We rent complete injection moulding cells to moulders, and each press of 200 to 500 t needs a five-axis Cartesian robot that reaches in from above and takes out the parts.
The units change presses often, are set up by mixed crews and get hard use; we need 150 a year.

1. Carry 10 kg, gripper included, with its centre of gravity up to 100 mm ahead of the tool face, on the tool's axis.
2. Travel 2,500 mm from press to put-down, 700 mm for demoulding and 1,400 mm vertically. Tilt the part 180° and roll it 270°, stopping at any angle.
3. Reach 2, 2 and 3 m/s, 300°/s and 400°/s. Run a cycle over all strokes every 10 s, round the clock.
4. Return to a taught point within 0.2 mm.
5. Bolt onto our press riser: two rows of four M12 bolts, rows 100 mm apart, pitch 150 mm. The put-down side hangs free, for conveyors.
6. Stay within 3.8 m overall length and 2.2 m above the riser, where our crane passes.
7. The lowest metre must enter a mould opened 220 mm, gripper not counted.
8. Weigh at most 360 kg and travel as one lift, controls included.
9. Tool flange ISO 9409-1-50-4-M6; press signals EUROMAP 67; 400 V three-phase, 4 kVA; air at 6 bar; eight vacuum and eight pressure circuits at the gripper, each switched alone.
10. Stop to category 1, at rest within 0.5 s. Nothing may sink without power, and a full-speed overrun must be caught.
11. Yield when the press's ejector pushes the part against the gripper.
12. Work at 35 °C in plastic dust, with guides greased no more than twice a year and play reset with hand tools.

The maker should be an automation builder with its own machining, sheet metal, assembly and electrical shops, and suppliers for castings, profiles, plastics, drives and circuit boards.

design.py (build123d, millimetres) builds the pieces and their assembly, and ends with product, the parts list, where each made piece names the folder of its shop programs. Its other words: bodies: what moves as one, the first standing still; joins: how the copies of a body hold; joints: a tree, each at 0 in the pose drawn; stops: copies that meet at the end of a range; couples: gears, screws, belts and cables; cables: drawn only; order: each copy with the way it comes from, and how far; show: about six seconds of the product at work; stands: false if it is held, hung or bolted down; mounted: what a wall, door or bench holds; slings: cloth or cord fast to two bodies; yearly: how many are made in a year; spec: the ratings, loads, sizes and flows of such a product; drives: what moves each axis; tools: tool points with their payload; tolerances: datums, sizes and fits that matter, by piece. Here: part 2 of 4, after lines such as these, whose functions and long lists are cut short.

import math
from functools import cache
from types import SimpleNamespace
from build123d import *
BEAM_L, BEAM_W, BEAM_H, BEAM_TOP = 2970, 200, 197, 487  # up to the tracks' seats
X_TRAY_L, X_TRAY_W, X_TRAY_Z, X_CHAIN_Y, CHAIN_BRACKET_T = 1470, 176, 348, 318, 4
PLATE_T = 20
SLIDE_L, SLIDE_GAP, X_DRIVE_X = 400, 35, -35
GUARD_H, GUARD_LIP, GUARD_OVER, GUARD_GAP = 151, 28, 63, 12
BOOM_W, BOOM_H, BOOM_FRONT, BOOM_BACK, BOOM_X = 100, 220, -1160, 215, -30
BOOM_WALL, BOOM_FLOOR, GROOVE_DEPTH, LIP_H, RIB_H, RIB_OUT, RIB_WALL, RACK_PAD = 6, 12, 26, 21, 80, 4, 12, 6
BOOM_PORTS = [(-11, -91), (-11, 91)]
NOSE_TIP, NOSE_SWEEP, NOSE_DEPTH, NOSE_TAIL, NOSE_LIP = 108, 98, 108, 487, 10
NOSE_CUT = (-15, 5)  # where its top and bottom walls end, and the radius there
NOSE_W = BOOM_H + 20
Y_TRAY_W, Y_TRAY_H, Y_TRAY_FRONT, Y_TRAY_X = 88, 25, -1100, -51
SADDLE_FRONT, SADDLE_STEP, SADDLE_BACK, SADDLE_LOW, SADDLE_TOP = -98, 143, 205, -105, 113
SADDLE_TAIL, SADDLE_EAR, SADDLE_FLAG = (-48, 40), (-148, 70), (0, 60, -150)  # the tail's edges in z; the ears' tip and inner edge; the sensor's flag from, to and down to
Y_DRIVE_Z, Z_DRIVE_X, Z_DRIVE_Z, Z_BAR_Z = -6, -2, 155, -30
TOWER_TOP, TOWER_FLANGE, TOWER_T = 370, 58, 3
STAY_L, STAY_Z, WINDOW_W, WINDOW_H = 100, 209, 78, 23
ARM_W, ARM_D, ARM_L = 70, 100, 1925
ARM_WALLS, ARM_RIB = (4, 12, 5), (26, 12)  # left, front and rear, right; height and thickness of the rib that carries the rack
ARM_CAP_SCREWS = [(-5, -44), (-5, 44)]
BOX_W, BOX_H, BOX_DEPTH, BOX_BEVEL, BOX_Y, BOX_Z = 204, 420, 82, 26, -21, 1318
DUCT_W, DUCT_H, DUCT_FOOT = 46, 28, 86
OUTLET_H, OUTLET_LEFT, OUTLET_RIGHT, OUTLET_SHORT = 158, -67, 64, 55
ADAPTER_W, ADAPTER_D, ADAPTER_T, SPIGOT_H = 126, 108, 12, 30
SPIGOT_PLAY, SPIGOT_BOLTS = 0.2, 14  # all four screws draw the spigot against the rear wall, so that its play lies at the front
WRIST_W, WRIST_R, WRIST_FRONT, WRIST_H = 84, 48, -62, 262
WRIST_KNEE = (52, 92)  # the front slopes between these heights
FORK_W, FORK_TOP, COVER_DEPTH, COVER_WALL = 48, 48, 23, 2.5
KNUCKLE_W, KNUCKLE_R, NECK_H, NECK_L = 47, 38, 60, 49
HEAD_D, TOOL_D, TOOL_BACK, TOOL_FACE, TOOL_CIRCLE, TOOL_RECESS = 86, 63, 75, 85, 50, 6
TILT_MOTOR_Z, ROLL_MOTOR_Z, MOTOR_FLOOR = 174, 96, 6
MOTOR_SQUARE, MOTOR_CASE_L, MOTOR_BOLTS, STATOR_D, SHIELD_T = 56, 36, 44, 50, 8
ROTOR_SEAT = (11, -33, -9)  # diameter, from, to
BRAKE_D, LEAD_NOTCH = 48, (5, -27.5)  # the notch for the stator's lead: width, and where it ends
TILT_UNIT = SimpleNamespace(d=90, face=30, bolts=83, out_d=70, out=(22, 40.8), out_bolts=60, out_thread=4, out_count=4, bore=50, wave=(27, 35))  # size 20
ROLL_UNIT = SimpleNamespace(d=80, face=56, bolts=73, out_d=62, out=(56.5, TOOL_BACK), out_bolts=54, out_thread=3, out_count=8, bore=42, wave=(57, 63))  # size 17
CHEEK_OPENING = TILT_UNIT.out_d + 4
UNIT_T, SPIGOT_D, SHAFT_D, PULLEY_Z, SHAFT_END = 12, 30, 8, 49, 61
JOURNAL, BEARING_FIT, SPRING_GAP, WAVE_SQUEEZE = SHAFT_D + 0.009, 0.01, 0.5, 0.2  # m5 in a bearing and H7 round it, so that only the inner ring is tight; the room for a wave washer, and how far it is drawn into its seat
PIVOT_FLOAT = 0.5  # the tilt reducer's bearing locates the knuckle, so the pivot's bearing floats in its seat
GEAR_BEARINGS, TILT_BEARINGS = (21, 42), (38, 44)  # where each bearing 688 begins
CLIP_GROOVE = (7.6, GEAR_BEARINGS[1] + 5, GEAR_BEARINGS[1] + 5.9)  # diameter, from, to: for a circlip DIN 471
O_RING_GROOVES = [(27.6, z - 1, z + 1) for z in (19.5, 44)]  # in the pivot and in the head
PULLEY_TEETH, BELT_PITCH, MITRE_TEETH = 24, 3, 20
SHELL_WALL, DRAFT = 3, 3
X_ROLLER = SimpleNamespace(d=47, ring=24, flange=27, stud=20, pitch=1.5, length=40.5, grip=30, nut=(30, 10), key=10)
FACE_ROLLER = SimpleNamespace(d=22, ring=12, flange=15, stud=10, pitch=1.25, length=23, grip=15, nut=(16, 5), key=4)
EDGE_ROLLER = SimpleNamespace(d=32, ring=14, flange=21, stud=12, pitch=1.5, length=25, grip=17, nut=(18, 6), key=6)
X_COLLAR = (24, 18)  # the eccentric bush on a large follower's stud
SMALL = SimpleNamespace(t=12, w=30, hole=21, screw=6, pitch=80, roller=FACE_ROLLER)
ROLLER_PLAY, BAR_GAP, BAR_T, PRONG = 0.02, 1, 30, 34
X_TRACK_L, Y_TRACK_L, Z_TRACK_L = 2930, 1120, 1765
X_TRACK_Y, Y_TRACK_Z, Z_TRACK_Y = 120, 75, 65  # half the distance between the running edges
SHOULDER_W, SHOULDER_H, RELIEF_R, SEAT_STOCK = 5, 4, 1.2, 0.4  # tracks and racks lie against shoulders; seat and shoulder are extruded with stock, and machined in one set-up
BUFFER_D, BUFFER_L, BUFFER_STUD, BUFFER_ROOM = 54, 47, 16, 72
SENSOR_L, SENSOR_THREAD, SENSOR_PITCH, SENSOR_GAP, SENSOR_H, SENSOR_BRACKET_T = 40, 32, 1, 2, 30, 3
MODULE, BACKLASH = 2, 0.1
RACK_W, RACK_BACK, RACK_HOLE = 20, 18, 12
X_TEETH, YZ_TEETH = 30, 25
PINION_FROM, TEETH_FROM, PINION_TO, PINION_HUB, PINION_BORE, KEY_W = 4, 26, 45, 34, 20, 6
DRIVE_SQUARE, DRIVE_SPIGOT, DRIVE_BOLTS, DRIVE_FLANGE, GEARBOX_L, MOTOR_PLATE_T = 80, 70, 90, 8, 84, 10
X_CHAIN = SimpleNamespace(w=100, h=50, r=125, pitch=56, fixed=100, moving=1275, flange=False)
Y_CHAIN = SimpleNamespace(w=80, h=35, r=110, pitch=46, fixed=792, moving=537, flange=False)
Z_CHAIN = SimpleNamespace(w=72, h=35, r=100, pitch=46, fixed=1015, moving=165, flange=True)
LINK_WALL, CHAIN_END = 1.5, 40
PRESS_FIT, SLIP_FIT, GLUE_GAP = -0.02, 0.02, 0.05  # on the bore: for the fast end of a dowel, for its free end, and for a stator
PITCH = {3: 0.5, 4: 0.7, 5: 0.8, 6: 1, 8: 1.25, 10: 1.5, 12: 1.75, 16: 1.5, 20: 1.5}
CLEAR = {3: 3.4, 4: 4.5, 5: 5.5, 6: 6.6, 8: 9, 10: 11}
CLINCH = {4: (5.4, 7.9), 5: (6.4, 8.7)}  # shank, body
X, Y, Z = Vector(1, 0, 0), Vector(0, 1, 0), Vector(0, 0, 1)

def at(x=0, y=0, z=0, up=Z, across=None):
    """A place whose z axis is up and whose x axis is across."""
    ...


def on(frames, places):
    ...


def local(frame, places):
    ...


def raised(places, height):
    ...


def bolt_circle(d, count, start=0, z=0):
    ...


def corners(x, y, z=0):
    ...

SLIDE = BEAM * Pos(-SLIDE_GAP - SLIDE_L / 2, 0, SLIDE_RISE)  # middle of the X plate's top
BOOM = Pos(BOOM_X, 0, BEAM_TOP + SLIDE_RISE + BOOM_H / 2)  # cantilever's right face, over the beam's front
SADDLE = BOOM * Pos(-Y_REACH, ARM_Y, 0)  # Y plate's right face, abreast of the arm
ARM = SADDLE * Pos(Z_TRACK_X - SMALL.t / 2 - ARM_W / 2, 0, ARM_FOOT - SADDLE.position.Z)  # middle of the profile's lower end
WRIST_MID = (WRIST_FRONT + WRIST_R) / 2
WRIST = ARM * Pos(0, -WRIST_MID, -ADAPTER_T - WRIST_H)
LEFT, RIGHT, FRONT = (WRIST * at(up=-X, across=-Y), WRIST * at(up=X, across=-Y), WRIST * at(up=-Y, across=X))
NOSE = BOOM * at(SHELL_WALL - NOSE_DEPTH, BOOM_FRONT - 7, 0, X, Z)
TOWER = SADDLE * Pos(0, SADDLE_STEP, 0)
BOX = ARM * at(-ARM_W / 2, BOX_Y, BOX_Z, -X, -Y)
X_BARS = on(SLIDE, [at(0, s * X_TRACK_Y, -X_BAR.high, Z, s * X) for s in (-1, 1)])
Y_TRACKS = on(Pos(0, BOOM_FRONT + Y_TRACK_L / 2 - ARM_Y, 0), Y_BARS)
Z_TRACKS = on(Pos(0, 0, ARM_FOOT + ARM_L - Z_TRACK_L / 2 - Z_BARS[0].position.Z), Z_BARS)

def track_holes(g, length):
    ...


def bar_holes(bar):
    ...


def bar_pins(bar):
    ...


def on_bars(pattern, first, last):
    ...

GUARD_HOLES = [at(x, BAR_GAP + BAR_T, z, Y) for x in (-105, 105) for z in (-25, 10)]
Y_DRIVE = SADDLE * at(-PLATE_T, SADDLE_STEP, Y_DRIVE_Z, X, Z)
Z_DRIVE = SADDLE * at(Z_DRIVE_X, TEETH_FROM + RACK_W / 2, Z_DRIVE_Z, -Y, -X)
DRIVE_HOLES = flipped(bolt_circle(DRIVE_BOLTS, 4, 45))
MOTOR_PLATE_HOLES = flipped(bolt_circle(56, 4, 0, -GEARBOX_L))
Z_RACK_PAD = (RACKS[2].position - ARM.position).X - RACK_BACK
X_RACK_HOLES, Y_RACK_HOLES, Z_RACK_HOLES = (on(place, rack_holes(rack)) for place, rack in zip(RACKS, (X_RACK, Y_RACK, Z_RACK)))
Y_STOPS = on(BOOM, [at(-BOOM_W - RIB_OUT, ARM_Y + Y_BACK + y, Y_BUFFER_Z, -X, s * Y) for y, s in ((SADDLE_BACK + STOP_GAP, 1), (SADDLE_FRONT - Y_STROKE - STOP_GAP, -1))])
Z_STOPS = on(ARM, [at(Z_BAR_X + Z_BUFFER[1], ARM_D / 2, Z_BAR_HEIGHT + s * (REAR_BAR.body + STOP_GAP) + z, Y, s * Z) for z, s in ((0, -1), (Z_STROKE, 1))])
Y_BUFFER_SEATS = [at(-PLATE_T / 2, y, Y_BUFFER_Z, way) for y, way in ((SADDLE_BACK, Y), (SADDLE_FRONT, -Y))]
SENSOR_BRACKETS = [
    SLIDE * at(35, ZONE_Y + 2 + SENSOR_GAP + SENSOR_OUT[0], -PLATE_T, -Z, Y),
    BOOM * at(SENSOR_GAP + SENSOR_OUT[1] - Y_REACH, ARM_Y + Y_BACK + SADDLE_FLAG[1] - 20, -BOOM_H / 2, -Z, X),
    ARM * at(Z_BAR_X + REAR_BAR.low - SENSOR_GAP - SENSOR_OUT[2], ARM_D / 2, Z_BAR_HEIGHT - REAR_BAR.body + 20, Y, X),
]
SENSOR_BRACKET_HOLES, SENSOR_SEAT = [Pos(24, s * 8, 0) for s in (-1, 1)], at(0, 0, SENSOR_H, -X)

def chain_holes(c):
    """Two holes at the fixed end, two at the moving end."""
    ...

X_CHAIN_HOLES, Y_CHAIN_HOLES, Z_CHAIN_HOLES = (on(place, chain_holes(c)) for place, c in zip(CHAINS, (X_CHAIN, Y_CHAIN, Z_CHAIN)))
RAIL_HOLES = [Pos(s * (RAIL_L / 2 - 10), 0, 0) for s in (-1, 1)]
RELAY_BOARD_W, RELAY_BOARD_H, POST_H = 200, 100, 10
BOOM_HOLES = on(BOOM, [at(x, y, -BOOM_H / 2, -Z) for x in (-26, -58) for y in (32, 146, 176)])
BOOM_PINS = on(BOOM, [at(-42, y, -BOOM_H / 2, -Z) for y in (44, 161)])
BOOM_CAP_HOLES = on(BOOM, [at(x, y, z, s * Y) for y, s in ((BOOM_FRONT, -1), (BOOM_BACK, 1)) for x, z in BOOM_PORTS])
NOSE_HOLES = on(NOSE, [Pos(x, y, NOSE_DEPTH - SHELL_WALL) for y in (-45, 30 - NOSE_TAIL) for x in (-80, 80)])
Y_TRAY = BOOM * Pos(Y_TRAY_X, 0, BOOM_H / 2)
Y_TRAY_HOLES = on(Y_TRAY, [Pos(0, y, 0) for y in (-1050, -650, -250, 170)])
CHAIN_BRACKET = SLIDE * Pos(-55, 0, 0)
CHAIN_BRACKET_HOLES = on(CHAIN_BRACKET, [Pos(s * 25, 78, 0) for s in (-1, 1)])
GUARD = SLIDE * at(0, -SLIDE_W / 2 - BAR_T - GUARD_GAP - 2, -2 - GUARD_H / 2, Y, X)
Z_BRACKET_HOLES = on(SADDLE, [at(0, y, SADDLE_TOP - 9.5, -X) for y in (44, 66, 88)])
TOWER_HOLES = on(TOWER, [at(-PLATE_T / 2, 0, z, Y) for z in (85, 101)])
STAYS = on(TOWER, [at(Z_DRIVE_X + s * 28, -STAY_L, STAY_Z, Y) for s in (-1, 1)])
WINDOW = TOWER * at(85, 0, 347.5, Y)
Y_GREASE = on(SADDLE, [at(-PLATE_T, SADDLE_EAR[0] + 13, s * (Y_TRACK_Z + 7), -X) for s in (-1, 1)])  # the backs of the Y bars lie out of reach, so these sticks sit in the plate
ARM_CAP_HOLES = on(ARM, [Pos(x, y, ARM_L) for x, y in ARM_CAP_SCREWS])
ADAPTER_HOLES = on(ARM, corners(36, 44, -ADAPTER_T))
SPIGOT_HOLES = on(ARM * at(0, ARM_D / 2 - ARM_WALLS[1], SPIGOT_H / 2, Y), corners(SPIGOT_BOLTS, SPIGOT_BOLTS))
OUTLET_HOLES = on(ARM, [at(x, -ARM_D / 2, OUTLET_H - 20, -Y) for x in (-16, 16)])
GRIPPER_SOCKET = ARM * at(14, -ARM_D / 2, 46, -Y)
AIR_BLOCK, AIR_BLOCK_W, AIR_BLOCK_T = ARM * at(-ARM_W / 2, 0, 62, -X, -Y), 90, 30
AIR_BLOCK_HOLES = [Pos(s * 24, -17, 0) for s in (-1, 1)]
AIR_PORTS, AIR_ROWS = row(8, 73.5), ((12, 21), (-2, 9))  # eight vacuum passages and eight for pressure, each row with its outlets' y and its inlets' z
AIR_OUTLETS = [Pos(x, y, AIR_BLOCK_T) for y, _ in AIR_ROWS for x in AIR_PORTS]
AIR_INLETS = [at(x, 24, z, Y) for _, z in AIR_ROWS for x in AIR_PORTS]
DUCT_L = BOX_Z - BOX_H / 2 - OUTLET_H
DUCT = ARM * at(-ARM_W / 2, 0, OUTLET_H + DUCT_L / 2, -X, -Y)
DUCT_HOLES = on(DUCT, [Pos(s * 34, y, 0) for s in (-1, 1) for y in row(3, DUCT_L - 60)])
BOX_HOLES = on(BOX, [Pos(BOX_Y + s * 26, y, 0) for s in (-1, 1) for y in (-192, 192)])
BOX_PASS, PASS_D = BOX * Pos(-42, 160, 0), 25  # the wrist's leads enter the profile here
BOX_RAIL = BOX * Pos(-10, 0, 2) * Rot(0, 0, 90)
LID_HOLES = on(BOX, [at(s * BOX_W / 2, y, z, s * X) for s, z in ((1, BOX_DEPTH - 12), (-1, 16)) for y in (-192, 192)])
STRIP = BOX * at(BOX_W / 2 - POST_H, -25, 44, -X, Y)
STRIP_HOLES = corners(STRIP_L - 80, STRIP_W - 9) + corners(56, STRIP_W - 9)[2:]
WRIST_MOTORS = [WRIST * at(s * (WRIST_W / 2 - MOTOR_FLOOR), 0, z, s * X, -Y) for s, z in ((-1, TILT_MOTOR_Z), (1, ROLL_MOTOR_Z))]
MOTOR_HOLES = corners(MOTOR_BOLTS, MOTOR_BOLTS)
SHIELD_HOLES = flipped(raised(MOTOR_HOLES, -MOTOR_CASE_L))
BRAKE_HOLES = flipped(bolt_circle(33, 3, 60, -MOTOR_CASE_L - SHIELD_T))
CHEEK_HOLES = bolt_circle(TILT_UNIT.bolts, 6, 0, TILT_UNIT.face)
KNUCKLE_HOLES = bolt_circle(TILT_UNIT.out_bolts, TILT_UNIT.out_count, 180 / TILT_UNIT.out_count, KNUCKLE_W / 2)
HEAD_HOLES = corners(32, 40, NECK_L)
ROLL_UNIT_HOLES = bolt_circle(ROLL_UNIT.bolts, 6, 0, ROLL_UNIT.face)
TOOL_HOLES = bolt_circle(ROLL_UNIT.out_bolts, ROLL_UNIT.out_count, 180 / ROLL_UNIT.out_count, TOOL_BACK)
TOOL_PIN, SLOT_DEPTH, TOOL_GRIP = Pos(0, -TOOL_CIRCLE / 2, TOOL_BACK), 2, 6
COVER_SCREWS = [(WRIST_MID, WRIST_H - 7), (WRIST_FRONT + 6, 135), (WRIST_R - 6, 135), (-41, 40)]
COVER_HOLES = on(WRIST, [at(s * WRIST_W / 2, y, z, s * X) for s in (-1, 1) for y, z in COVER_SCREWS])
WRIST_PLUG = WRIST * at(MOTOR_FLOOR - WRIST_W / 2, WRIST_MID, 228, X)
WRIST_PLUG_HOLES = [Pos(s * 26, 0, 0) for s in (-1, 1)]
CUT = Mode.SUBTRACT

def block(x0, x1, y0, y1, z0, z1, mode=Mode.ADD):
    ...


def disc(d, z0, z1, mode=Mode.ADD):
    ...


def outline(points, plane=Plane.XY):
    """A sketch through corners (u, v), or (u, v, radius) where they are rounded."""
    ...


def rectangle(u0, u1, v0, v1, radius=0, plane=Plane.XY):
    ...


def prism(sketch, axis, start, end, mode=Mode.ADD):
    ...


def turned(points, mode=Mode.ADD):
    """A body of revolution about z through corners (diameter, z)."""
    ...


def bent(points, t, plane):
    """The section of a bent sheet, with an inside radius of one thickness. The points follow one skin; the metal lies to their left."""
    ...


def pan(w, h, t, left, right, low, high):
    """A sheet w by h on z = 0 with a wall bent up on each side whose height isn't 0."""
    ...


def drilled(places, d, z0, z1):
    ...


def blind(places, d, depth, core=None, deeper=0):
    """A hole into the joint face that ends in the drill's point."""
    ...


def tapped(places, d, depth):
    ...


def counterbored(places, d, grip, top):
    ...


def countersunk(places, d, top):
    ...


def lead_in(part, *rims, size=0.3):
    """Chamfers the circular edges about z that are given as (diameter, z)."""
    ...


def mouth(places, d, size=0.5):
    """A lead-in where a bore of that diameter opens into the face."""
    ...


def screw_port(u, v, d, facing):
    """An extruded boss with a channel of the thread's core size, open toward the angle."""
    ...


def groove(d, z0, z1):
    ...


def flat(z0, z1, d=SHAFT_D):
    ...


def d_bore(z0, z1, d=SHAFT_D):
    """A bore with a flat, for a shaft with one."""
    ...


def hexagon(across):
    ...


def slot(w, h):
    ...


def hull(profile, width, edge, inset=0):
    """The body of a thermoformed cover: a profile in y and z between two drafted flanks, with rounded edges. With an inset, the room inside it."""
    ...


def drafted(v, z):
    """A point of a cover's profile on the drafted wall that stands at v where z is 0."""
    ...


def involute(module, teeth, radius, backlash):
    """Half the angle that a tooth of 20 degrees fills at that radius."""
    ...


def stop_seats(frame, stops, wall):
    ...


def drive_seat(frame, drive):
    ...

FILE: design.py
@cache
def make_guard():
    with BuildPart() as part:
        with BuildPart(mode=Mode.PRIVATE) as sheet:
            pan(SLIDE_L + GUARD_OVER, GUARD_H, 2, 0, GUARD_LIP, 0, GUARD_LIP)
        add(Pos(GUARD_OVER / 2, 0, 0) * sheet.part)
        drilled(local(GUARD, on(X_BARS[0], GUARD_HOLES)), CLEAR[5], GUARD_GAP, GUARD_GAP + 2)
    return part.part


@cache
def make_chain_bracket():
    t, top = CHAIN_BRACKET_T, X_CHAIN_HOLES[2].position.Z - SLIDE.position.Z
    with BuildPart() as part:
        prism(bent([(66, 0), (112, 0), (112, top), (X_CHAIN_Y - BEAM_W / 2 + 53, top)], t, Plane.YZ), X, -42, 42)
        drilled(local(CHAIN_BRACKET, CHAIN_BRACKET_HOLES), CLEAR[6], 0, t)
        drilled(local(CHAIN_BRACKET, X_CHAIN_HOLES[2:]), CLINCH[5][0], -t, 0)
    return part.part


@cache
def boom_section(stock=0):
    """A box whose left side has two grooves for the roller bars, a solid lip with a shoulder beside each for the track, and a rib between them for the rack and the stops."""
    top, left, wall = BOOM_H / 2, -BOOM_W, BOOM_WALL
    floor, rib, lip, face = left + GROOVE_DEPTH, RIB_H / 2, top - LIP_H, left - RIB_OUT
    back, pitch, pad = Y_TRACK_Z + SMALL.w - stock, Y_DRIVE_Z + YZ_TEETH * MODULE / 2, face - RACK_PAD
    rack = [(pad - SHOULDER_H, rib), (pad - SHOULDER_H, pitch + RACK_BACK - stock), (pad - stock, pitch + RACK_BACK - stock), (pad - stock, pitch + 3), (face, pitch + 3)]

    def channel(s):
        return [(left - SHOULDER_H, s * top, 1), (left - SHOULDER_H, s * back), (left - stock, s * back), (left - stock, s * lip), (floor, s * lip, 3), (floor, s * rib, 3)]

    with BuildSketch() as section:
        add(outline([(0, -top, 6), (0, top, 6), *channel(1), *rack, (face, -rib, 1), *channel(-1)[::-1]]))
        add(outline([(-wall, BOOM_FLOOR - top, 2), (-wall, top - 7, 2), (floor + wall, top - 7, 2), (floor + wall, rib - wall, 3), (face + RIB_WALL, rib - wall, 2), (face + RIB_WALL, wall - rib, 2), (floor + wall, wall - rib, 3), (floor + wall, BOOM_FLOOR - top, 2)]), mode=CUT)
        for x, z in BOOM_PORTS:
            screw_port(x, z, 6, 180)
    return section.sketch


@cache
def make_cantilever():
    with BuildPart() as part:
        prism(Plane.XZ * boom_section(), Y, BOOM_FRONT, BOOM_BACK)
        tapped(local(BOOM, on(Y_TRACKS, track_holes(SMALL, Y_TRACK_L))), SMALL.screw, 15)
        tapped(local(BOOM, Y_RACK_HOLES), 5, 12)
        stop_seats(BOOM, Y_STOPS, RIB_WALL)
        tapped(local(BOOM, on(SENSOR_BRACKETS[1], SENSOR_BRACKET_HOLES)), 4, 8.5)
        drilled(local(BOOM, BOOM_HOLES), 8, -BOOM_FLOOR, 0)
        drilled(local(BOOM, BOOM_PINS), 8 + PRESS_FIT, -BOOM_FLOOR, 0)
        drilled(local(BOOM, BOOM_CAP_HOLES), 6, -16, 0)
        drilled(local(BOOM, NOSE_HOLES), 4, -BOOM_WALL, 0)
        drilled(local(BOOM, Y_TRAY_HOLES + raised(Y_CHAIN_HOLES[:2], -2)), 5, -7, 0)
    return part.part


@cache
def make_cantilever_cap():
    with BuildPart() as part:
        prism(rectangle(-BOOM_W, 0, -BOOM_H / 2, BOOM_H / 2, 6, Plane.XZ), Y, 0, 3)
        drilled([at(x, 0, z, Y) for x, z in BOOM_PORTS], CLEAR[6], 0, 3)
    return part.part


@cache
def make_y_tray():
    with BuildPart() as part:
        prism(bent([(-Y_TRAY_W / 2, Y_TRAY_H), (-Y_TRAY_W / 2, 0), (Y_TRAY_W / 2, 0), (Y_TRAY_W / 2, Y_TRAY_H)], 2, Plane.XZ), Y, Y_TRAY_FRONT, BOOM_BACK)
        drilled(local(Y_TRAY, Y_TRAY_HOLES + raised(Y_CHAIN_HOLES[:2], -2)), CLEAR[5], 0, 2)
    return part.part


@cache
def nose_hull(inset=0):
    tail = -NOSE_TAIL - 40
    return hull(outline([drafted(tail, -10), drafted(NOSE_TIP, -10), (*drafted(NOSE_TIP, NOSE_DEPTH), NOSE_SWEEP), (*drafted(tail, NOSE_DEPTH), 16)]), NOSE_W, 8, inset)


@cache
def make_nose_cover():
    with BuildPart() as part:
        add(nose_hull())
        add(nose_hull(SHELL_WALL), mode=CUT)
        block(-NOSE_W, NOSE_W, -NOSE_TAIL, 2 * NOSE_TIP, 0, 2 * NOSE_DEPTH, Mode.INTERSECT)
        prism(rectangle(-NOSE_TAIL - 60, NOSE_CUT[0], -30, NOSE_DEPTH - NOSE_LIP, NOSE_CUT[1], Plane.YZ), X, -NOSE_W, NOSE_W, CUT)
        drilled(local(NOSE, NOSE_HOLES), CLEAR[4], 0, SHELL_WALL)
    return part.part


@cache
def make_nose_cheek():
    with BuildPart() as part:
        prism(outline([(-NOSE_W / 2, 0), (NOSE_W / 2, 0), (NOSE_W / 2, NOSE_TIP, 8), (-NOSE_W / 2, NOSE_TIP, 8)]), Z, -SHELL_WALL, 0)
    return part.part


@cache
def make_y_plate():
    """Its outline leaves the nuts of all eight eccentrics of the Y guide open to the left."""
    (low, high), (tip, ear), (first, last, flag), waist = SADDLE_TAIL, SADDLE_EAR, SADDLE_FLAG, Z_TRACK_Y + BAR_GAP + BAR_T
    front = [(tip, SADDLE_TOP, 8), (tip, ear, 4), (SADDLE_FRONT, ear, 9), (SADDLE_FRONT, -ear, 9), (tip, -ear, 4), (tip, SADDLE_LOW, 8)]
    bottom = [(first, SADDLE_LOW, 9), (first, flag, 3), (last, flag, 3), (last, SADDLE_LOW, 9), (waist, SADDLE_LOW, 8), (waist, low, 9)]
    rear = [(SADDLE_BACK, low, 4), (SADDLE_BACK, high, 4), (waist, high, 9), (waist, ear, 9), (SADDLE_STEP, ear, 3), (SADDLE_STEP, SADDLE_TOP, 3)]
    with BuildPart() as part:
        prism(outline(front + bottom + rear, Plane.YZ), X, -PLATE_T, 0)
        prism(rectangle(-45, 45, -36, 36, 16, Plane.YZ), X, -PLATE_T, 0, CUT)
        drive_seat(SADDLE, Y_DRIVE)
        counterbored(local(SADDLE, on_bars(bar_holes, 2, 6)), 8, 9, PLATE_T)
        drilled(local(SADDLE, on_bars(bar_pins, 2, 6)), 8 + SLIP_FIT, 0, PLATE_T)
        counterbored(local(SADDLE, Z_BRACKET_HOLES), 6, 13, PLATE_T)
        tapped(local(SADDLE, TOWER_HOLES), 6, 15)
        tapped(Y_BUFFER_SEATS, 12, BUFFER_STUD + 3)
        drilled(local(SADDLE, Y_GREASE), 16, -PLATE_T, 0)
    return part.part


@cache
def make_z_drive_bracket():
    half, foot, back = DRIVE_SQUARE / 2, 18, TEETH_FROM + RACK_W / 2
    with BuildPart() as part:
        prism(rectangle(Z_DRIVE_X - half, Z_DRIVE_X + half, SADDLE_TOP, STAY_Z + 11, 3, Plane.XZ), Y, back - PLATE_T, back)
        prism(rectangle(Z_DRIVE_X - half, Z_DRIVE_X + half, STAY_Z - 11, STAY_Z + 11, 3, Plane.XZ), Y, back, SADDLE_STEP - STAY_L)
        tapped(local(SADDLE, STAYS), 6, 12)
        block(0, foot, back - PLATE_T, back + 60, SADDLE_TOP - 19, SADDLE_TOP)
        drive_seat(SADDLE, Z_DRIVE)
        drilled(local(SADDLE, Z_BRACKET_HOLES), 6, -foot, 0)
    return part.part


@cache
def make_tower():
    """The black wall on the Y carriage that holds the ends of two drag chains; the lift's motor passes through it, and two stays tie it to that motor's bracket."""
    t, top, near, far = TOWER_T, TOWER_TOP, -29, 129
    gap = DRIVE_SQUARE / 2 + 4
    left, right, low, high = Z_DRIVE_X - gap, Z_DRIVE_X + gap, Z_DRIVE_Z - gap - 2, Z_DRIVE_Z + gap
    wall = [(-99, 76, 5), (20, 76, 5), (20, low, 3), (left, low, 5), (left, high, 5), (right, high, 5), (right, 165, 3), (80, 165, 5), (80, 285, 10), (far, 322, 5), (far, top - 2 * t)]
    wall += [(near, top - 2 * t), (near, top - 4 * t), (near - t, top - 4 * t), (near - t, top, 2), (-209, top, 5), (-209, 295, 5), (-99, 235, 20)]
    with BuildPart() as part:
        prism(outline(wall, Plane.XZ), Y, 0, t)
        prism(bent([(t, top - 4 * t), (t, top), (-TOWER_FLANGE, top)], t, Plane.YZ), X, near, far)
        prism(TOWER.inverse() * WINDOW * slot(WINDOW_W, WINDOW_H), Y, 0, t, CUT)  # the leads come through here
        drilled(local(TOWER, TOWER_HOLES + raised(STAYS, STAY_L)), CLEAR[6], 0, t)
        drilled(local(TOWER, Y_CHAIN_HOLES[2:] + Z_CHAIN_HOLES[:2]), CLINCH[5][0], -t, 0)
    return part.part


def pinion(teeth):
    pitch = teeth * MODULE / 2
    root, base, tip = pitch - 1.25 * MODULE, pitch * math.cos(math.radians(20)), pitch + MODULE

    def flank(radius, s, k):
        angle = s * involute(MODULE, teeth, radius, BACKLASH) + 2 * math.pi * k / teeth
        return radius * math.cos(angle), radius * math.sin(angle)

    with BuildPart() as part:
        with BuildSketch(Plane.XY.offset(TEETH_FROM)):
            with BuildLine():
                for k in range(teeth):
                    for s in (-1, 1):
                        Line(flank(root, s, k), flank(base, s, k))
                        ThreePointArc(flank(base, s, k), flank(pitch, s, k), flank(tip, s, k))
                    Line(flank(tip, -1, k), flank(tip, 1, k))
                    Line(flank(root, 1, k), flank(root, -1, k + 1))
            make_face()
        extrude(amount=PINION_TO - TEETH_FROM)
        disc(PINION_HUB, PINION_FROM, TEETH_FROM)
        disc(PINION_BORE, PINION_FROM, PINION_TO, CUT)
        disc(29, PINION_TO - 5, PINION_TO, CUT)
        lead_in(part, (PINION_BORE, PINION_FROM), (PINION_HUB, PINION_FROM), size=0.5)
        block(0, PINION_BORE / 2 + 2.8, -KEY_W / 2, KEY_W / 2, PINION_FROM, PINION_TO, CUT)  # keyway DIN 6885
    return part.part


@cache
def make_x_pinion():
    return pinion(X_TEETH)


@cache
def make_pinion():
    return pinion(YZ_TEETH)


@cache
def make_end_washer():
    with BuildPart() as part:
        disc(27, 0, 2)
        disc(CLEAR[6], 0, 2, CUT)
    return part.part


# ---------------------------------------------------------------- vertical arm


def arm_room(inset=0):
    return -ARM_W / 2 + ARM_WALLS[0] + inset, ARM_W / 2 - ARM_WALLS[2] - inset, ARM_D / 2 - ARM_WALLS[1] - inset


@cache
def arm_section(stock=0):
    """A box whose thick front and rear walls take the screws of tracks and stops. On its right are a shoulder for each track, and a rib and a pad for the rack."""
    w, d, (left, right, side) = ARM_W / 2, ARM_D / 2, arm_room()
    back, rib, seat, pad = Z_TRACK_Y - SMALL.w, w + ARM_RIB[0], stock - RACK_W / 2, Z_RACK_PAD + stock
    rack = [(w, -RACK_W / 2 - ARM_RIB[1], 1), (rib, -RACK_W / 2 - ARM_RIB[1], 1), (rib, seat), (pad, seat), (pad, -2), (w, -2)]

    def shoulder(s):
        return [(w + stock, s * d), (w + stock, s * (back + stock)), (w + SHOULDER_H, s * (back + stock)), (w + SHOULDER_H, s * (back - SHOULDER_W)), (w, s * (back - SHOULDER_W))]

    with BuildSketch() as section:
        add(outline([(-w, -d, 4), *shoulder(-1), *rack, *shoulder(1)[::-1], (-w, d, 4)]))
        add(rectangle(left, right, -side, side, 1), mode=CUT)
    return section.sketch


@cache
def make_arm():
    left, side, _ = ARM_WALLS
    with BuildPart() as part:
        prism(arm_section(), Z, 0, ARM_L)
        tapped(local(ARM, on(Z_TRACKS, track_holes(SMALL, Z_TRACK_L))), SMALL.screw, 15)
        drilled(local(ARM, Z_RACK_HOLES), 5, -ARM_RIB[1], 0)
        stop_seats(ARM, Z_STOPS, side)
        drilled(local(ARM, on(SENSOR_BRACKETS[2], SENSOR_BRACKET_HOLES)), 4, -side, 0)
        tapped(local(ARM, ARM_CAP_HOLES), 5, 14.5)
        drilled(local(ARM, SPIGOT_HOLES), CLEAR[6], 0, side)
        drilled(local(ARM, OUTLET_HOLES), 4, -side, 0)
        drilled(local(ARM, [GRIPPER_SOCKET]), 16, -side, 0)
        drilled(local(ARM, DUCT_HOLES + on(AIR_BLOCK, AIR_BLOCK_HOLES) + BOX_HOLES + raised(on(BOX_RAIL, RAIL_HOLES), -2)), 4, -left, 0)
        drilled(local(ARM, [BOX_PASS]), PASS_D, -left, 0)
    return part.part


@cache
def make_arm_cap():
    with BuildPart() as part:
        prism(rectangle(-ARM_W / 2, ARM_W / 2, -ARM_D / 2, ARM_D / 2, 4), Z, 0, 3)
        drilled([Pos(x, y) for x, y in ARM_CAP_SCREWS], CLEAR[5], 0, 3)
    return part.part


@cache
def make_wrist_adapter():
    left, right, side = arm_room(SPIGOT_PLAY)
    with BuildPart() as part:
        prism(rectangle(-ADAPTER_W / 2, ADAPTER_W / 2, -ADAPTER_D / 2, ADAPTER_D / 2, 10), Z, -ADAPTER_T, 0)
        prism(rectangle(left, right, SPIGOT_PLAY - side, SPIGOT_PLAY + side, 3), Z, 0, SPIGOT_H)
        disc(24, -ADAPTER_T, SPIGOT_H, CUT)
        counterbored(local(ARM, ADAPTER_HOLES), 6, ADAPTER_T, ADAPTER_T + SPIGOT_H)
        tapped(local(ARM, SPIGOT_HOLES), 6, 14.5)
    return part.part


@cache
def make_outlet_cover():
    t, front = 1.5, -ARM_D / 2 - 1.5
    with BuildPart() as part:
        prism(bent([(OUTLET_LEFT, ARM_D / 2), (OUTLET_LEFT, front), (OUTLET_RIGHT, front), (OUTLET_RIGHT, front + OUTLET_SHORT)], t, Plane.XY), Z, 0, OUTLET_H)
        drilled(local(ARM, OUTLET_HOLES), CLEAR[4], 0, t)
        drilled(local(ARM, [GRIPPER_SOCKET]), 17, 0, t)
        prism(ARM.inverse() * AIR_BLOCK * rectangle(AIR_PORTS[0] - 6, AIR_PORTS[-1] + 6, AIR_ROWS[1][0] - 7, AIR_ROWS[0][0] + 7, 4), X, -AIR_BLOCK_T - 3, -AIR_BLOCK_T, CUT)
    return part.part


@cache
def make_air_block():
    """Sixteen passages, one for each module, turn the gripper's tubes from the duct outward; M5 ports for push-in fittings."""
    with BuildPart() as part:
        block(-AIR_BLOCK_W / 2, AIR_BLOCK_W / 2, -24, 24, 0, AIR_BLOCK_T)
        for k, (y, z) in enumerate(AIR_ROWS):
            blind(AIR_OUTLETS[8 * k:8 * k + 8], 5, 5.5, 5 - PITCH[5], AIR_BLOCK_T - z - 2.5)
            blind(AIR_INLETS[8 * k:8 * k + 8], 5, 5.5, 5 - PITCH[5], 24 - y - 5.5)
        counterbored(AIR_BLOCK_HOLES, 4, AIR_BLOCK_T - 5, AIR_BLOCK_T)
    return part.part


@cache
def make_duct():
    t, w, foot = 1.5, DUCT_W / 2 - 1.5, DUCT_FOOT / 2
    with BuildPart() as part:
        prism(bent([(-foot, 0), (-w, 0), (-w, DUCT_H - t), (w, DUCT_H - t), (w, 0), (foot, 0)], t, Plane.XZ), Y, -DUCT_L / 2, DUCT_L / 2)
        drilled(local(DUCT, DUCT_HOLES), CLEAR[4], 0, t)
    return part.part


@cache
def make_valve_box():
    port = local(BOX, Z_CHAIN_HOLES[2:])
    middle = (port[0].position + port[1].position) / 2
    with BuildPart() as part:
        pan(BOX_W, BOX_H, 2, 26, BOX_DEPTH, BOX_DEPTH, BOX_DEPTH)
        prism(outline([(-BOX_W / 2, BOX_DEPTH), (-BOX_W / 2, BOX_DEPTH - BOX_BEVEL), (BOX_BEVEL - BOX_W / 2, BOX_DEPTH)], Plane.XZ), Y, -BOX_H, BOX_H, CUT)
        prism(rectangle(middle.X - 13, middle.X + 13, middle.Z - 30, middle.Z + 30, 3, Plane.XZ), Y, BOX_H / 2 - 2, BOX_H / 2, CUT)
        prism(rectangle(BOX_Y - DUCT_W / 2 + 1, BOX_Y + DUCT_W / 2 - 1, 8, DUCT_H - 1, 2, Plane.XZ), Y, -BOX_H / 2, 2 - BOX_H / 2, CUT)
        drilled(port, CLINCH[5][0], -2, 0)
        drilled(local(BOX, LID_HOLES), CLINCH[4][0], -2, 0)
        drilled(local(BOX, BOX_HOLES + raised(on(BOX_RAIL, RAIL_HOLES), -2)), CLEAR[4], 0, 2)
        drilled(local(BOX, [BOX_PASS]), PASS_D, 0, 2)
        drilled(local(BOX, on(STRIP, STRIP_HOLES)), 4.2, -POST_H, 0)
    return part.part


@cache
def make_valve_box_lid():
    t, w = 1.5, BOX_W / 2
    with BuildPart() as part:
        prism(bent([(-w, 2), (-w, BOX_DEPTH + 1 - BOX_BEVEL), (BOX_BEVEL - w, BOX_DEPTH + 1), (w, BOX_DEPTH + 1), (w, 2)], t, Plane.XZ), Y, 2 - BOX_H / 2, BOX_H / 2)
        drilled(local(BOX, LID_HOLES), CLEAR[4], 0, t)
    return part.part


# ---------------------------------------------------------------- wrist


def wrist_profile(corner=0):
    """The wrist from the side: round about the tilt axis, drawn in at the front to clear the tool. The covers' upper corners are cut off."""
    top = [(WRIST_R, WRIST_H - corner, 12), (WRIST_R - corner, WRIST_H, 12), (WRIST_FRONT + corner, WRIST_H, 12), (WRIST_FRONT, WRIST_H - corner, 12)] if corner else [(WRIST_R, WRIST_H, 3), (WRIST_FRONT, WRIST_H, 3)]
    with BuildSketch() as profile:
        add(outline([(WRIST_R, 0), *top, (WRIST_FRONT, WRIST_KNEE[1], 40), (-WRIST_R, WRIST_KNEE[0], 40), (-WRIST_R, 0)]))
        Circle(WRIST_R)
    return profile.sketch


def fork_slot():
    return rectangle(-FORK_W / 2, FORK_W / 2, -WRIST_R - 12, FORK_TOP, 10.5, Plane.XZ)

@cache
def make_wrist_housing():
    """Each motor lies in a pocket that opens away from its belt; the uppermost pocket holds the plugs."""
    half, front, back = WRIST_W / 2, WRIST_FRONT + 7, WRIST_R - 7
    with BuildPart() as part:
        prism(Plane.YZ * wrist_profile(), X, -half, half)
        prism(fork_slot(), Y, -2 * WRIST_R, 2 * WRIST_R, CUT)
        prism(rectangle(front, back, TILT_MOTOR_Z - 35, TILT_MOTOR_Z + 35, 9, Plane.YZ), X, MOTOR_FLOOR - half, half, CUT)
        prism(rectangle(front, back, TILT_MOTOR_Z + 41, WRIST_H - 14, 9, Plane.YZ), X, MOTOR_FLOOR - half, half, CUT)
        prism(outline([(back, 56, 9), (back, ROLL_MOTOR_Z + 35, 9), (front, ROLL_MOTOR_Z + 35, 9), (front, WRIST_KNEE[1], 9), (-42, 56, 9)], Plane.YZ), X, -half, half - MOTOR_FLOOR, CUT)
        for side in local(WRIST, [LEFT, RIGHT]):
            drilled([side], TILT_UNIT.d, TILT_UNIT.face, half)
            mouth(raised([side], half), TILT_UNIT.d)
            drilled([side], CHEEK_OPENING, 0, half)
            drilled(on(side, CHEEK_HOLES), 3, FORK_W / 2 - TILT_UNIT.face, 0)
        for motor in local(WRIST, WRIST_MOTORS):
            drilled([motor], 31, 0, MOTOR_FLOOR)
            with BuildSketch(Plane(motor)):  # slots, for the belt's tension
                with Locations(*MOTOR_HOLES):
                    SlotCenterToCenter(3, CLEAR[4], rotation=90)
            extrude(amount=MOTOR_FLOOR, mode=CUT)
        tapped(local(WRIST, COVER_HOLES), 3, 8)
        drilled(local(WRIST, on(WRIST_PLUG, WRIST_PLUG_HOLES)), 3, -MOTOR_FLOOR, 0)
        drilled(local(WRIST, ADAPTER_HOLES), 6, -14, 0)
        drilled([Pos(0, WRIST_MID, WRIST_H)], 24, -14, 0)
        drilled([Pos(0, -42, WRIST_H)], 14, ROLL_MOTOR_Z + 28 - WRIST_H, 0)  # the leads' way from pocket to pocket
    return part.part


def cover_hull(inset=0):
    with BuildSketch() as profile:
        add(wrist_profile(14))
        if inset:
            offset(amount=-inset)
    with BuildPart() as body:
        prism(Plane.YZ * profile.sketch, X, 0, COVER_DEPTH - inset)
        fillet(body.faces().sort_by(Axis.X)[-1].edges(), 10 - inset)
    return body.part


@cache
def make_right_wrist_cover():
    """A shallow shell over a belt, with a sunk boss for each screw."""
    holes = [at(0, y, z, X) for y, z in COVER_SCREWS]
    with BuildPart() as room:
        add(cover_hull(COVER_WALL))
        drilled(holes, 10, 0, COVER_DEPTH)
    with BuildPart() as part:
        add(cover_hull())
        add(room.part, mode=CUT)
        counterbored(holes, 3, 10, COVER_DEPTH)
    return part.part


@cache
def make_left_wrist_cover():
    with BuildPart() as part:
        add(mirror(make_right_wrist_cover(), Plane.YZ, mode=Mode.PRIVATE))
    return part.part


def lead_notch():
    """Open to the motor case's back, so that the stator slides in with its lead lying in it."""
    return rectangle(STATOR_D / 2 - 5, MOTOR_SQUARE / 2 + 5, -LEAD_NOTCH[0] / 2, LEAD_NOTCH[0] / 2)


@cache
def make_motor_case():
    half = MOTOR_SQUARE / 2
    with BuildPart() as part:
        prism(rectangle(-half, half, -half, half, 5), Z, -MOTOR_CASE_L, 0)
        disc(STATOR_D + GLUE_GAP, -MOTOR_CASE_L, -9, CUT)
        disc(19 + BEARING_FIT, -9, -3, CUT)  # seat of a bearing 698
        disc(16, -3, 0, CUT)
        lead_in(part, (STATOR_D, -MOTOR_CASE_L), (19, -9), size=0.5)
        tapped(MOTOR_HOLES + SHIELD_HOLES, 4, 11)
        prism(lead_notch(), Z, -MOTOR_CASE_L, LEAD_NOTCH[1], CUT)
    return part.part


@cache
def make_end_shield():
    half, face = MOTOR_SQUARE / 2, -MOTOR_CASE_L
    with BuildPart() as part:
        prism(rectangle(-half, half, -half, half, 5), Z, face - SHIELD_T, face)
        disc(STATOR_D + GLUE_GAP - 0.03, face, face + 3)
        disc(19 + BEARING_FIT, face - 3 - SPRING_GAP, face + 3, CUT)  # a bearing 698 floats in this seat, with a wave washer behind it
        disc(16, face - SHIELD_T, face, CUT)
        lead_in(part, (19, face + 3), size=0.5)
        drilled(SHIELD_HOLES, CLEAR[4], 0, SHIELD_T)
        drilled(BRAKE_HOLES, 3, -SHIELD_T - 3, 0)
    return part.part


@cache
def make_motor_shaft():
    with BuildPart() as part:
        disc(JOURNAL, -66, 24)
        disc(*ROTOR_SEAT)
        lead_in(part, (SHAFT_D, -66), (SHAFT_D, 24), ROTOR_SEAT[:2], ROTOR_SEAT[::2])
        flat(-66, -44)
        flat(14, 24)
    return part.part


@cache
def make_tilt_shaft():
    with BuildPart() as part:
        disc(JOURNAL, TILT_UNIT.wave[0], SHAFT_END)
        disc(10.4, TILT_BEARINGS[0] - 2, TILT_BEARINGS[0])
        lead_in(part, (SHAFT_D, TILT_UNIT.wave[0]), (SHAFT_D, SHAFT_END))
        flat(TILT_UNIT.wave[0], TILT_UNIT.wave[1] + 0.5)
        flat(PULLEY_Z + 0.5, SHAFT_END)
    return part.part


@cache
def make_gear_shaft():
    with BuildPart() as part:
        disc(JOURNAL, GEAR_BEARINGS[0], SHAFT_END)
        disc(10.4, GEAR_BEARINGS[0] - 1, GEAR_BEARINGS[0])
        disc(6, 8, GEAR_BEARINGS[0] - 1)
        groove(*CLIP_GROOVE)
        lead_in(part, (6, 8), (SHAFT_D, SHAFT_END))
        flat(8, 19, 6)
        flat(PULLEY_Z + 0.5, SHAFT_END)
    return part.part


@cache
def make_tilt_cap():
    face, (inner, outer) = TILT_UNIT.face + UNIT_T, TILT_BEARINGS
    with BuildPart() as part:
        disc(TILT_UNIT.d, face, face + 3)
        disc(TILT_UNIT.bore - 0.05, face - 1, face)
        disc(24, inner, outer + 5)
        disc(14, inner, outer + 5, CUT)
        for z in TILT_BEARINGS:
            disc(16 + BEARING_FIT, z, z + 5, CUT)  # seat of a bearing 688
        lead_in(part, (16, inner), (16, outer + 5), (TILT_UNIT.d, face + 3))
        drilled(CHEEK_HOLES, CLEAR[3], UNIT_T, UNIT_T + 3)
    return part.part


@cache
def make_cheek_cap():
    face = TILT_UNIT.face
    with BuildPart() as part:
        disc(TILT_UNIT.d - 0.05, face, face + UNIT_T + 3)
        disc(37 + BEARING_FIT, face, face + 9 + PIVOT_FLOAT, CUT)  # seat of a bearing 6805
        disc(34, face, face + UNIT_T + 3, CUT)
        lead_in(part, (37, face), (TILT_UNIT.d, face), size=0.5)
        drilled(CHEEK_HOLES, CLEAR[3], 0, UNIT_T + 3)
    return part.part


@cache
def make_knuckle():
    half = KNUCKLE_W / 2
    with BuildPart() as part:
        with BuildSketch() as profile:
            Circle(KNUCKLE_R)
            with Locations((-NECK_L / 2, 0)):
                Rectangle(NECK_L, NECK_H)
            fillet([v for v in profile.vertices() if -NECK_L + 1 < v.X < 0], 12)
        prism(Plane.YZ * profile.sketch, X, -half, half)
        left, right, front = local(WRIST, [LEFT, RIGHT, FRONT])
        drilled([left], TILT_UNIT.out_d + 0.03, TILT_UNIT.out[0], half)
        drilled([right], SPIGOT_D, -17, half)
        drilled([front], SPIGOT_D, 0, NECK_L)
        mouth([right * Pos(0, 0, half), front * Pos(0, 0, NECK_L)], SPIGOT_D)
        drilled(on(right, KNUCKLE_HOLES), CLEAR[4], -KNUCKLE_W, 0)
        tapped(on(front, HEAD_HOLES), 4, 11)
    return part.part


def gear_cartridge(part, ring, end):
    """The spigot with its O-ring groove, and the two seats for a gear shaft's bearings 688."""
    first, second = GEAR_BEARINGS
    groove(*ring)
    disc(14, first, end, CUT)
    disc(18, 16, first, CUT)
    for z in GEAR_BEARINGS:
        disc(16 + BEARING_FIT, z, z + 5, CUT)
    if end > second + 5:
        disc(18, second + 5, end, CUT)
    lead_in(part, (SPIGOT_D, 16), (16, first), (16, second + 5))


@cache
def make_pivot():
    face, end = KNUCKLE_W / 2, GEAR_BEARINGS[1] + 5
    with BuildPart() as part:
        disc(SPIGOT_D - 0.04, 16, face)
        disc(TILT_UNIT.out_d, face, TILT_UNIT.face - 0.5)
        disc(28, face, TILT_UNIT.face + 2)
        disc(25.006, face, end)  # journal for a bearing 6805
        lead_in(part, (25, end), size=0.5)
        gear_cartridge(part, O_RING_GROOVES[0], end)
        counterbored(KNUCKLE_HOLES, 4, 2, 6)
    return part.part


@cache
def make_head():
    face = ROLL_UNIT.face
    with BuildPart() as part:
        disc(SPIGOT_D - 0.04, 16, NECK_L)
        disc(HEAD_D, NECK_L, face + 3)
        disc(ROLL_UNIT.d, face, face + 3, CUT)
        lead_in(part, (ROLL_UNIT.d, face + 3), (HEAD_D, NECK_L), size=0.5)
        gear_cartridge(part, O_RING_GROOVES[1], face)
        counterbored(HEAD_HOLES, 4, 2.8, face - NECK_L)
        drilled(ROLL_UNIT_HOLES, 3, NECK_L - face, 0)
    return part.part


@cache
def make_tool_plate():
    """Rim, recess, threads and the pin's place as on a flange ISO 9409-1-50-4-M6. The pin stands in the lowest of four radial slots, and enters the tool's hole of 6 H7."""
    with BuildPart() as part:
        disc(TOOL_D, TOOL_BACK, TOOL_FACE)
        disc(ROLL_UNIT.bore - 0.04, TOOL_BACK - 3, TOOL_BACK)
        disc(31.5, TOOL_FACE - TOOL_RECESS, TOOL_FACE, CUT)
        blind([Pos(0, 0, TOOL_FACE - TOOL_RECESS)], 5, 4)  # the plate is the lid of the roll reducer's grease room
        lead_in(part, (TOOL_D, TOOL_FACE), (TOOL_D, TOOL_BACK))  # small, as the screws' counterbores lie close to the rim
        lead_in(part, (31.5, TOOL_FACE), (ROLL_UNIT.bore, TOOL_BACK - 3), size=0.5)
        with BuildSketch(Plane.XY.offset(TOOL_FACE)):
            with PolarLocations(23.5, 4):
                SlotCenterToCenter(4, 7)
        extrude(amount=-SLOT_DEPTH, mode=CUT)
        counterbored(TOOL_HOLES, 3, TOOL_GRIP, TOOL_FACE - TOOL_BACK)
        drilled([TOOL_PIN], 6 + PRESS_FIT, 0, TOOL_FACE - TOOL_BACK)
        drilled(bolt_circle(TOOL_CIRCLE, 4, 45), 6, TOOL_BACK, TOOL_FACE)
    return part.part


# ---------------------------------------------------------------- bought parts

CAP_HEADS = {3: (5.5, 2.5), 4: (7, 3), 5: (8.5, 4), 6: (10, 5), 8: (13, 6), 10: (16, 8)}  # head, key
BUTTON_HEADS = {3: (5.7, 2), 4: (7.6, 2.5), 5: (9.5, 3), 6: (10.5, 4), 8: (14, 5)}
BEARINGS = {688: (8, 16, 5, 10.6), 698: (8, 19, 6, 11.5), 6805: (25, 37, 7, 28.8)}  # bore, outside, width, inner ring


@cache
def make_screw(standard, d, length):
    tip = [(d, 0.6 * PITCH[d] - length), (d - 1.2 * PITCH[d], -length), (0, -length)]
    with BuildPart() as part:
        if standard == "ISO4762":
            (head, key), top = CAP_HEADS[d], d
            turned([(0, top), (0.9 * head, top), (head, 0.9 * top), (head, 0), (d, 0), *tip])
        elif standard == "ISO7380":
            (head, key), top = BUTTON_HEADS[d], 0.55 * d
            turned([(0, top), (0.5 * head, top), (0.88 * head, 0.45 * top), (head, 0.15 * top), (head, 0), (d, 0), *tip])
        elif standard == "ISO10642":
            key, top = BUTTON_HEADS[d][1], 0
            turned([(0, 0), (2.24 * d, 0), (d, -0.62 * d), *tip])
        else:
            key, top = d / 2, 0
            turned([(0, 0), (d, 0), *tip])
        prism(hexagon(key), Z, top - 0.45 * d, top, CUT)
    return part.part


@cache
def make_ring(outside, bore, height, z=0):
    with BuildPart() as part:
        disc(outside, z, z + height)
        disc(bore, z, z + height, CUT)
    return part.part


@cache
def make_nut(d, across, height):
    with BuildPart() as part:
        prism(hexagon(across), Z, 0, height)
        disc(d, 0, height, CUT)
    return part.part


@cache
def make_dowel(d, length):
    with BuildPart() as part:
        disc(d, 0, length)
        lead_in(part, (d, 0), (d, length), size=0.1 * d)
    return part.part


@cache
def make_clinch_nut(d):
    with BuildPart() as part:
        disc(CLINCH[d][1], 0, 2)
        disc(CLINCH[d][0], -0.9, 0)
        disc(d, -0.9, 2, CUT)
    return part.part


@cache
def make_spacer(d, across, length, stud):
    """A hexagon spacer with a stud below and a thread above."""
    with BuildPart() as part:
        prism(hexagon(across), Z, 0, length)
        disc(d, -stud, 0)
        disc(d, length - 2 * d - 1, length, CUT)
    return part.part


@cache
def make_inner_ring(size):
    bore, _, width, ring = BEARINGS[size]
    with BuildPart() as part:
        add(make_ring(ring, bore, width))
        lead_in(part, (bore, 0), (bore, width), size=0.2)
    return part.part


@cache
def make_outer_ring(size):
    _, outside, width, ring = BEARINGS[size]
    rim = outside - (outside - ring) / 2.5
    with BuildPart() as part:
        turned([(outside, 0), (outside, width), (rim, width), (rim, width - 0.3), (ring + 0.1, width - 0.3), (ring + 0.1, 0.3), (rim, 0.3), (rim, 0)])
        lead_in(part, (outside, 0), (outside, width), size=0.2)
    return part.part


@cache
def make_circlip():
    """An open ring with two lugs for the pliers; it goes on from the shaft's end."""
    with BuildPart() as part:
        with BuildSketch():
            with Locations((-0.3, 0)):
                Circle(5)
            with Locations((5.4, -1.9), (5.4, 1.9)):
                Circle(1.5)
                Circle(0.6, mode=CUT)
            Circle(CLIP_GROOVE[0] / 2, mode=CUT)
            add(rectangle(0, 8, -0.5, 0.5), mode=CUT)
        extrude(amount=0.8)
    return part.part


@cache
def make_o_ring():
    with BuildPart() as part:
        Torus(14.25, 0.75)
    return part.part


def follower(r, collar=None):
    with BuildPart() as part:
        disc(r.d, 0.6, 0.6 + r.ring)
        lead_in(part, (r.d, 0.6), (r.d, 0.6 + r.ring), size=0.5)
        disc(r.flange, 0, r.ring + 1.2)
        disc(r.stud - 0.02, -r.length, 0)
        if collar:
            disc(collar[0] - 0.02, -collar[1], 0)
        prism(hexagon(r.key), Z, r.ring - 3, r.ring + 1.2, CUT)
        prism(hexagon(r.key), Z, -r.length, 4 - r.length, CUT)
    return part.part


@cache
def make_x_follower():
    return follower(X_ROLLER)


@cache
def make_x_eccentric_follower():
    return follower(X_ROLLER, X_COLLAR)


@cache
def make_follower():
    return follower(FACE_ROLLER)


@cache
def make_edge_follower():
    return follower(EDGE_ROLLER)


@cache
def make_grease_cartridge(length):
    """A threaded sleeve with a collar, whose spring presses a stick of solid grease against the track."""
    with BuildPart() as part:
        disc(20, 0, 2)
        disc(16, -length, 0)
        disc(10, -length - BAR_GAP + 0.05, -length)
        prism(hexagon(8), Z, -3, 2, CUT)
    return part.part


@cache
def make_buffer():
    """A barrel of elastomer on a steel base with a stud."""
    with BuildPart() as part:
        turned([(0, -BUFFER_STUD), (12, -BUFFER_STUD), (12, 0), (BUFFER_D - 4, 0), (BUFFER_D, 14, 40), (BUFFER_D, 30, 30), (BUFFER_D - 12, BUFFER_L, 3), (0, BUFFER_L)])
    return part.part


@cache
def make_sensor():
    with BuildPart() as part:
        disc(8, -SENSOR_THREAD, 0)
        disc(6.5, -SENSOR_L, 0)
    return part.part


def square_flange(z0, z1):
    prism(rectangle(-DRIVE_SQUARE / 2, DRIVE_SQUARE / 2, -DRIVE_SQUARE / 2, DRIVE_SQUARE / 2, 6), Z, z0, z1)


@cache
def make_gearbox_case():
    with BuildPart() as part:
        square_flange(-DRIVE_FLANGE, 0)
        disc(DRIVE_SPIGOT - 0.03, 0, 3)
        disc(76, -GEARBOX_L, 0)
        disc(44, -GEARBOX_L - 4, -GEARBOX_L)
        drilled(DRIVE_HOLES, CLEAR[5], 0, DRIVE_FLANGE)
        drilled(MOTOR_PLATE_HOLES, 4, -12, 0)
        turned([(0, 3), (25.1, 3), (25.1, -24), (56.1, -24), (56.1, -44.1), (20, -44.1), (20, -50), (40.1, -50), (40.1, -86.1), (30, -86.1), (30, -88), (0, -88)], CUT)
    return part.part


@cache
def make_motor_plate():
    face = -GEARBOX_L - MOTOR_PLATE_T
    with BuildPart() as part:
        square_flange(face, -GEARBOX_L)
        disc(DRIVE_SPIGOT, face, face + 4, CUT)
        disc(44.03, face, -GEARBOX_L, CUT)
        drilled(raised(DRIVE_HOLES, GEARBOX_L), 5, 0, MOTOR_PLATE_T)
        countersunk(MOTOR_PLATE_HOLES, 4, MOTOR_PLATE_T - 4)
    return part.part


@cache
def make_gearbox_output():
    end = PINION_TO - 5.5
    with BuildPart() as part:
        turned([(0, end), (PINION_BORE - 1, end), (PINION_BORE - 0.02, end - 0.5), (PINION_BORE - 0.02, PINION_FROM), (25, PINION_FROM), (25, -24.05), (56, -24.05), (56, -44.05), (0, -44.05)])
        block(0, PINION_BORE / 2 + 2.5, 0.01 - KEY_W / 2, KEY_W / 2 - 0.01, 8, 36)
        disc(6, end - 16, end, CUT)
    return part.part


@cache
def make_gearbox_input():
    with BuildPart() as part:
        disc(40, -86.05, -50.05)
        disc(19.9, -50.05, -44.5)
        disc(19, -86.05, -58, CUT)
        block(0, 12.3, -KEY_W / 2, KEY_W / 2, -86.05, -58, CUT)
    return part.part


@cache
def make_servo_case(length):
    half = DRIVE_SQUARE / 2
    with BuildPart() as part:
        square_flange(-DRIVE_FLANGE, 0)
        disc(DRIVE_SPIGOT - 0.03, 0, 3)
        with BuildSketch() as frame:
            Rectangle(DRIVE_SQUARE, DRIVE_SQUARE)
            with Locations(*corners(DRIVE_SQUARE, DRIVE_SQUARE)):
                RectangleRounded(28, 28, 6, mode=CUT)
        prism(frame.sketch, Z, 24 - length, -DRIVE_FLANGE)
        disc(72, -length, 24 - length)
        lead_in(part, (72, -length), size=3)
        block(half - 10, half + 14, -13, 13, 8 - length, 40 - length)  # socket for the one cable: power, encoder and brake
        drilled(DRIVE_HOLES, CLEAR[5], 0, DRIVE_FLANGE)
        turned([(0, 3), (20.1, 3), (20.1, -14), (44.1, -14), (44.1, -74.1), (0, -74.1)], CUT)
    return part.part


@cache
def make_servo_rotor():
    with BuildPart() as part:
        turned([(0, 35), (18.98, 35), (18.98, 3), (20, 3), (20, -14.05), (44, -14.05), (44, -74.05), (0, -74.05)])
        block(0, 12, 0.01 - KEY_W / 2, KEY_W / 2 - 0.01, 10, 32)
    return part.part


def drag_chain(c):
    """Side plates with a notch and a pivot at each link, crossbars between them, and a fixing plate at each end."""
    t, inner, outer = LINK_WALL, c.r - c.h / 2, c.r + c.h / 2
    length = c.fixed + math.pi * c.r + c.moving
    count = round(length / c.pitch)

    def along(s):
        """The place at that distance from the fixed end, with y pointing out of the loop."""
        turn = min(max(s - c.fixed, 0), math.pi * c.r)
        return Rot(0, 0, 180 - math.degrees(turn / c.r)) * Pos(s - c.fixed - turn, c.r)

    joints = [along(length * k / count) for k in range(1, count)]
    links = [along(length * (k + 0.5) / count) for k in range(count)]
    with BuildSketch() as side:
        Circle(outer)
        Circle(inner, mode=CUT)
        add(rectangle(0, outer, -outer, outer), mode=CUT)
        add(rectangle(0, c.fixed + CHAIN_END, -outer, -inner))
        add(rectangle(0, c.moving + CHAIN_END * (not c.flange), inner, outer))
        with Locations(*joints):
            for s in (-1, 1):
                Polygon((0, s * c.h / 3), (s * 3, s * c.h / 1.9), (-s * 3, s * c.h / 1.9), align=None, mode=CUT)
            Circle(c.h / 10, mode=CUT)
    with BuildSketch() as bars:
        with Locations(*links):
            for s, share in ((1, 0.8), (-1, 0.64)):
                with Locations((0, s * (c.h / 2 - 4))):
                    Rectangle(c.pitch * share, t)
        add(rectangle(c.fixed, c.fixed + CHAIN_END, -outer, t - outer))
        if not c.flange:
            add(rectangle(c.moving, c.moving + CHAIN_END, outer - t, outer))
    with BuildPart() as part:
        prism(Plane.XZ * bars.sketch, Y, t - c.w / 2, c.w / 2 - t)
        for y in (-c.w / 2, c.w / 2 - t):
            prism(Plane.XZ * side.sketch, Y, y, y + t)
        if c.flange:
            block(c.moving - t, c.moving, -c.w / 2, c.w / 2, inner - 16, outer + 16)
            block(c.moving - t, c.moving, 5 - c.w / 2, c.w / 2 - 5, inner + 5, outer - 5, CUT)
        drilled(chain_holes(c), CLEAR[5], 0, t)
    return part.part


@cache
def make_x_chain():
    return drag_chain(X_CHAIN)


@cache
def make_y_chain():
    return drag_chain(Y_CHAIN)


@cache
def make_z_chain():
    return drag_chain(Z_CHAIN)


@cache
def make_wave_housing(size):
    """A flat strain-wave reducer's fixed ring: flexspline flange and outer race of the crossed-roller bearing."""
    u = TILT_UNIT if size == 20 else ROLL_UNIT
    with BuildPart() as part:
        disc(u.d - 0.03, u.face, u.face + UNIT_T)
        disc(u.out_d + 0.1, u.face, u.face + UNIT_T - (u is TILT_UNIT), CUT)
        disc(u.bore, u.face, u.face + UNIT_T, CUT)
        disc(u.out_d + 4.1, u.face + 3, u.face + 8, CUT)
        lead_in(part, (u.d, u.face), *[(u.bore, u.face + UNIT_T)] * (u is TILT_UNIT))
        drilled(bolt_circle(u.bolts, 6), CLEAR[3], u.face, u.face + UNIT_T)
    return part.part


@cache
def make_wave_output(size):
    """Circular spline and inner race."""
    u = TILT_UNIT if size == 20 else ROLL_UNIT
    with BuildPart() as part:
        disc(u.out_d, *u.out)
        disc(u.out_d + 4, u.face + 3.05, u.face + 7.95)
        disc(u.bore, *u.out, CUT)
        disc(u.bore + 2, u.wave[0] + 2, u.wave[1] - 2, CUT)
        lead_in(part, (u.bore, u.out[1]))
        for start, end in wave_threads(u):
            drilled([Pos(start.X, start.Y)], u.out_thread, start.Z, end.Z)
    return part.part


def wave_threads(u):
    face, depth = (u.out[0], 10) if u is TILT_UNIT else (u.out[1], -8)
    return [(p.position, p.position + Z * depth) for p in bolt_circle(u.out_bolts, u.out_count, 180 / u.out_count, face)]


@cache
def make_wave_generator(size):
    u = TILT_UNIT if size == 20 else ROLL_UNIT
    hub = u.wave[0] if u is TILT_UNIT else PULLEY_Z + 1
    with BuildPart() as part:
        disc(u.bore - 0.1, *u.wave)
        disc(u.bore + 1.9, u.wave[0] + 2.05, u.wave[1] - 2.05)
        disc(14, hub, u.wave[1])
        d_bore(hub, u.wave[1])
    return part.part


@cache
def make_stator():
    with BuildPart() as part:
        turned([(STATOR_D, -9), (STATOR_D, -27), (STATOR_D - 4, -27), (STATOR_D - 4, -32), (33, -32), (33, -28), (30, -28), (30, -13), (33, -13), (33, -9)])
    return part.part


@cache
def make_brake():
    face = -MOTOR_CASE_L - SHIELD_T
    with BuildPart() as part:
        disc(BRAKE_D, face - 14, face)
        disc(14.2, face - 14, face, CUT)
        disc(28.2, face - 4.1, face - 1.9, CUT)
        drilled(BRAKE_HOLES, CLEAR[3], 0, 14)
    return part.part


@cache
def make_brake_disc():
    face = -MOTOR_CASE_L - SHIELD_T
    with BuildPart() as part:
        disc(14, face - 8, face - 1)
        disc(28, face - 4, face - 2)
        d_bore(face - 8, face - 1)
    return part.part


@cache
def make_encoder():
    face = -MOTOR_CASE_L - SHIELD_T - 14
    with BuildPart() as part:
        disc(40, face - 12, face)
        disc(15, face - 9, face, CUT)  # the disc runs on the motor's bearings, with air all round
        disc(27, face - 6.5, face - 3.5, CUT)
        counterbored(raised(BRAKE_HOLES, 14), 3, 10, 12)
    return part.part


@cache
def make_encoder_disc():
    face = -MOTOR_CASE_L - SHIELD_T - 14
    with BuildPart() as part:
        disc(14, face - 8, face - 1)
        disc(26, face - 6, face - 4)
        d_bore(face - 8, face - 1)
    return part.part


PULLEY_D = PULLEY_TEETH * BELT_PITCH / math.pi - 0.76  # HTD 3M


@cache
def make_pulley(flanged):
    with BuildPart() as part:
        disc(PULLEY_D, 2, 10)
        drilled(bolt_circle(PULLEY_D - 0.6, PULLEY_TEETH), 1.9, 2, 10)
        for z in (1, 10):
            disc(27 if flanged else PULLEY_D - 3, z, z + 1)
        disc(10.4, 0, 1)
        disc(SHAFT_D + 0.04, 0, 11, CUT)
        drilled([at(0, 0, 6, X)], 3, 0, 14)
    return part.part
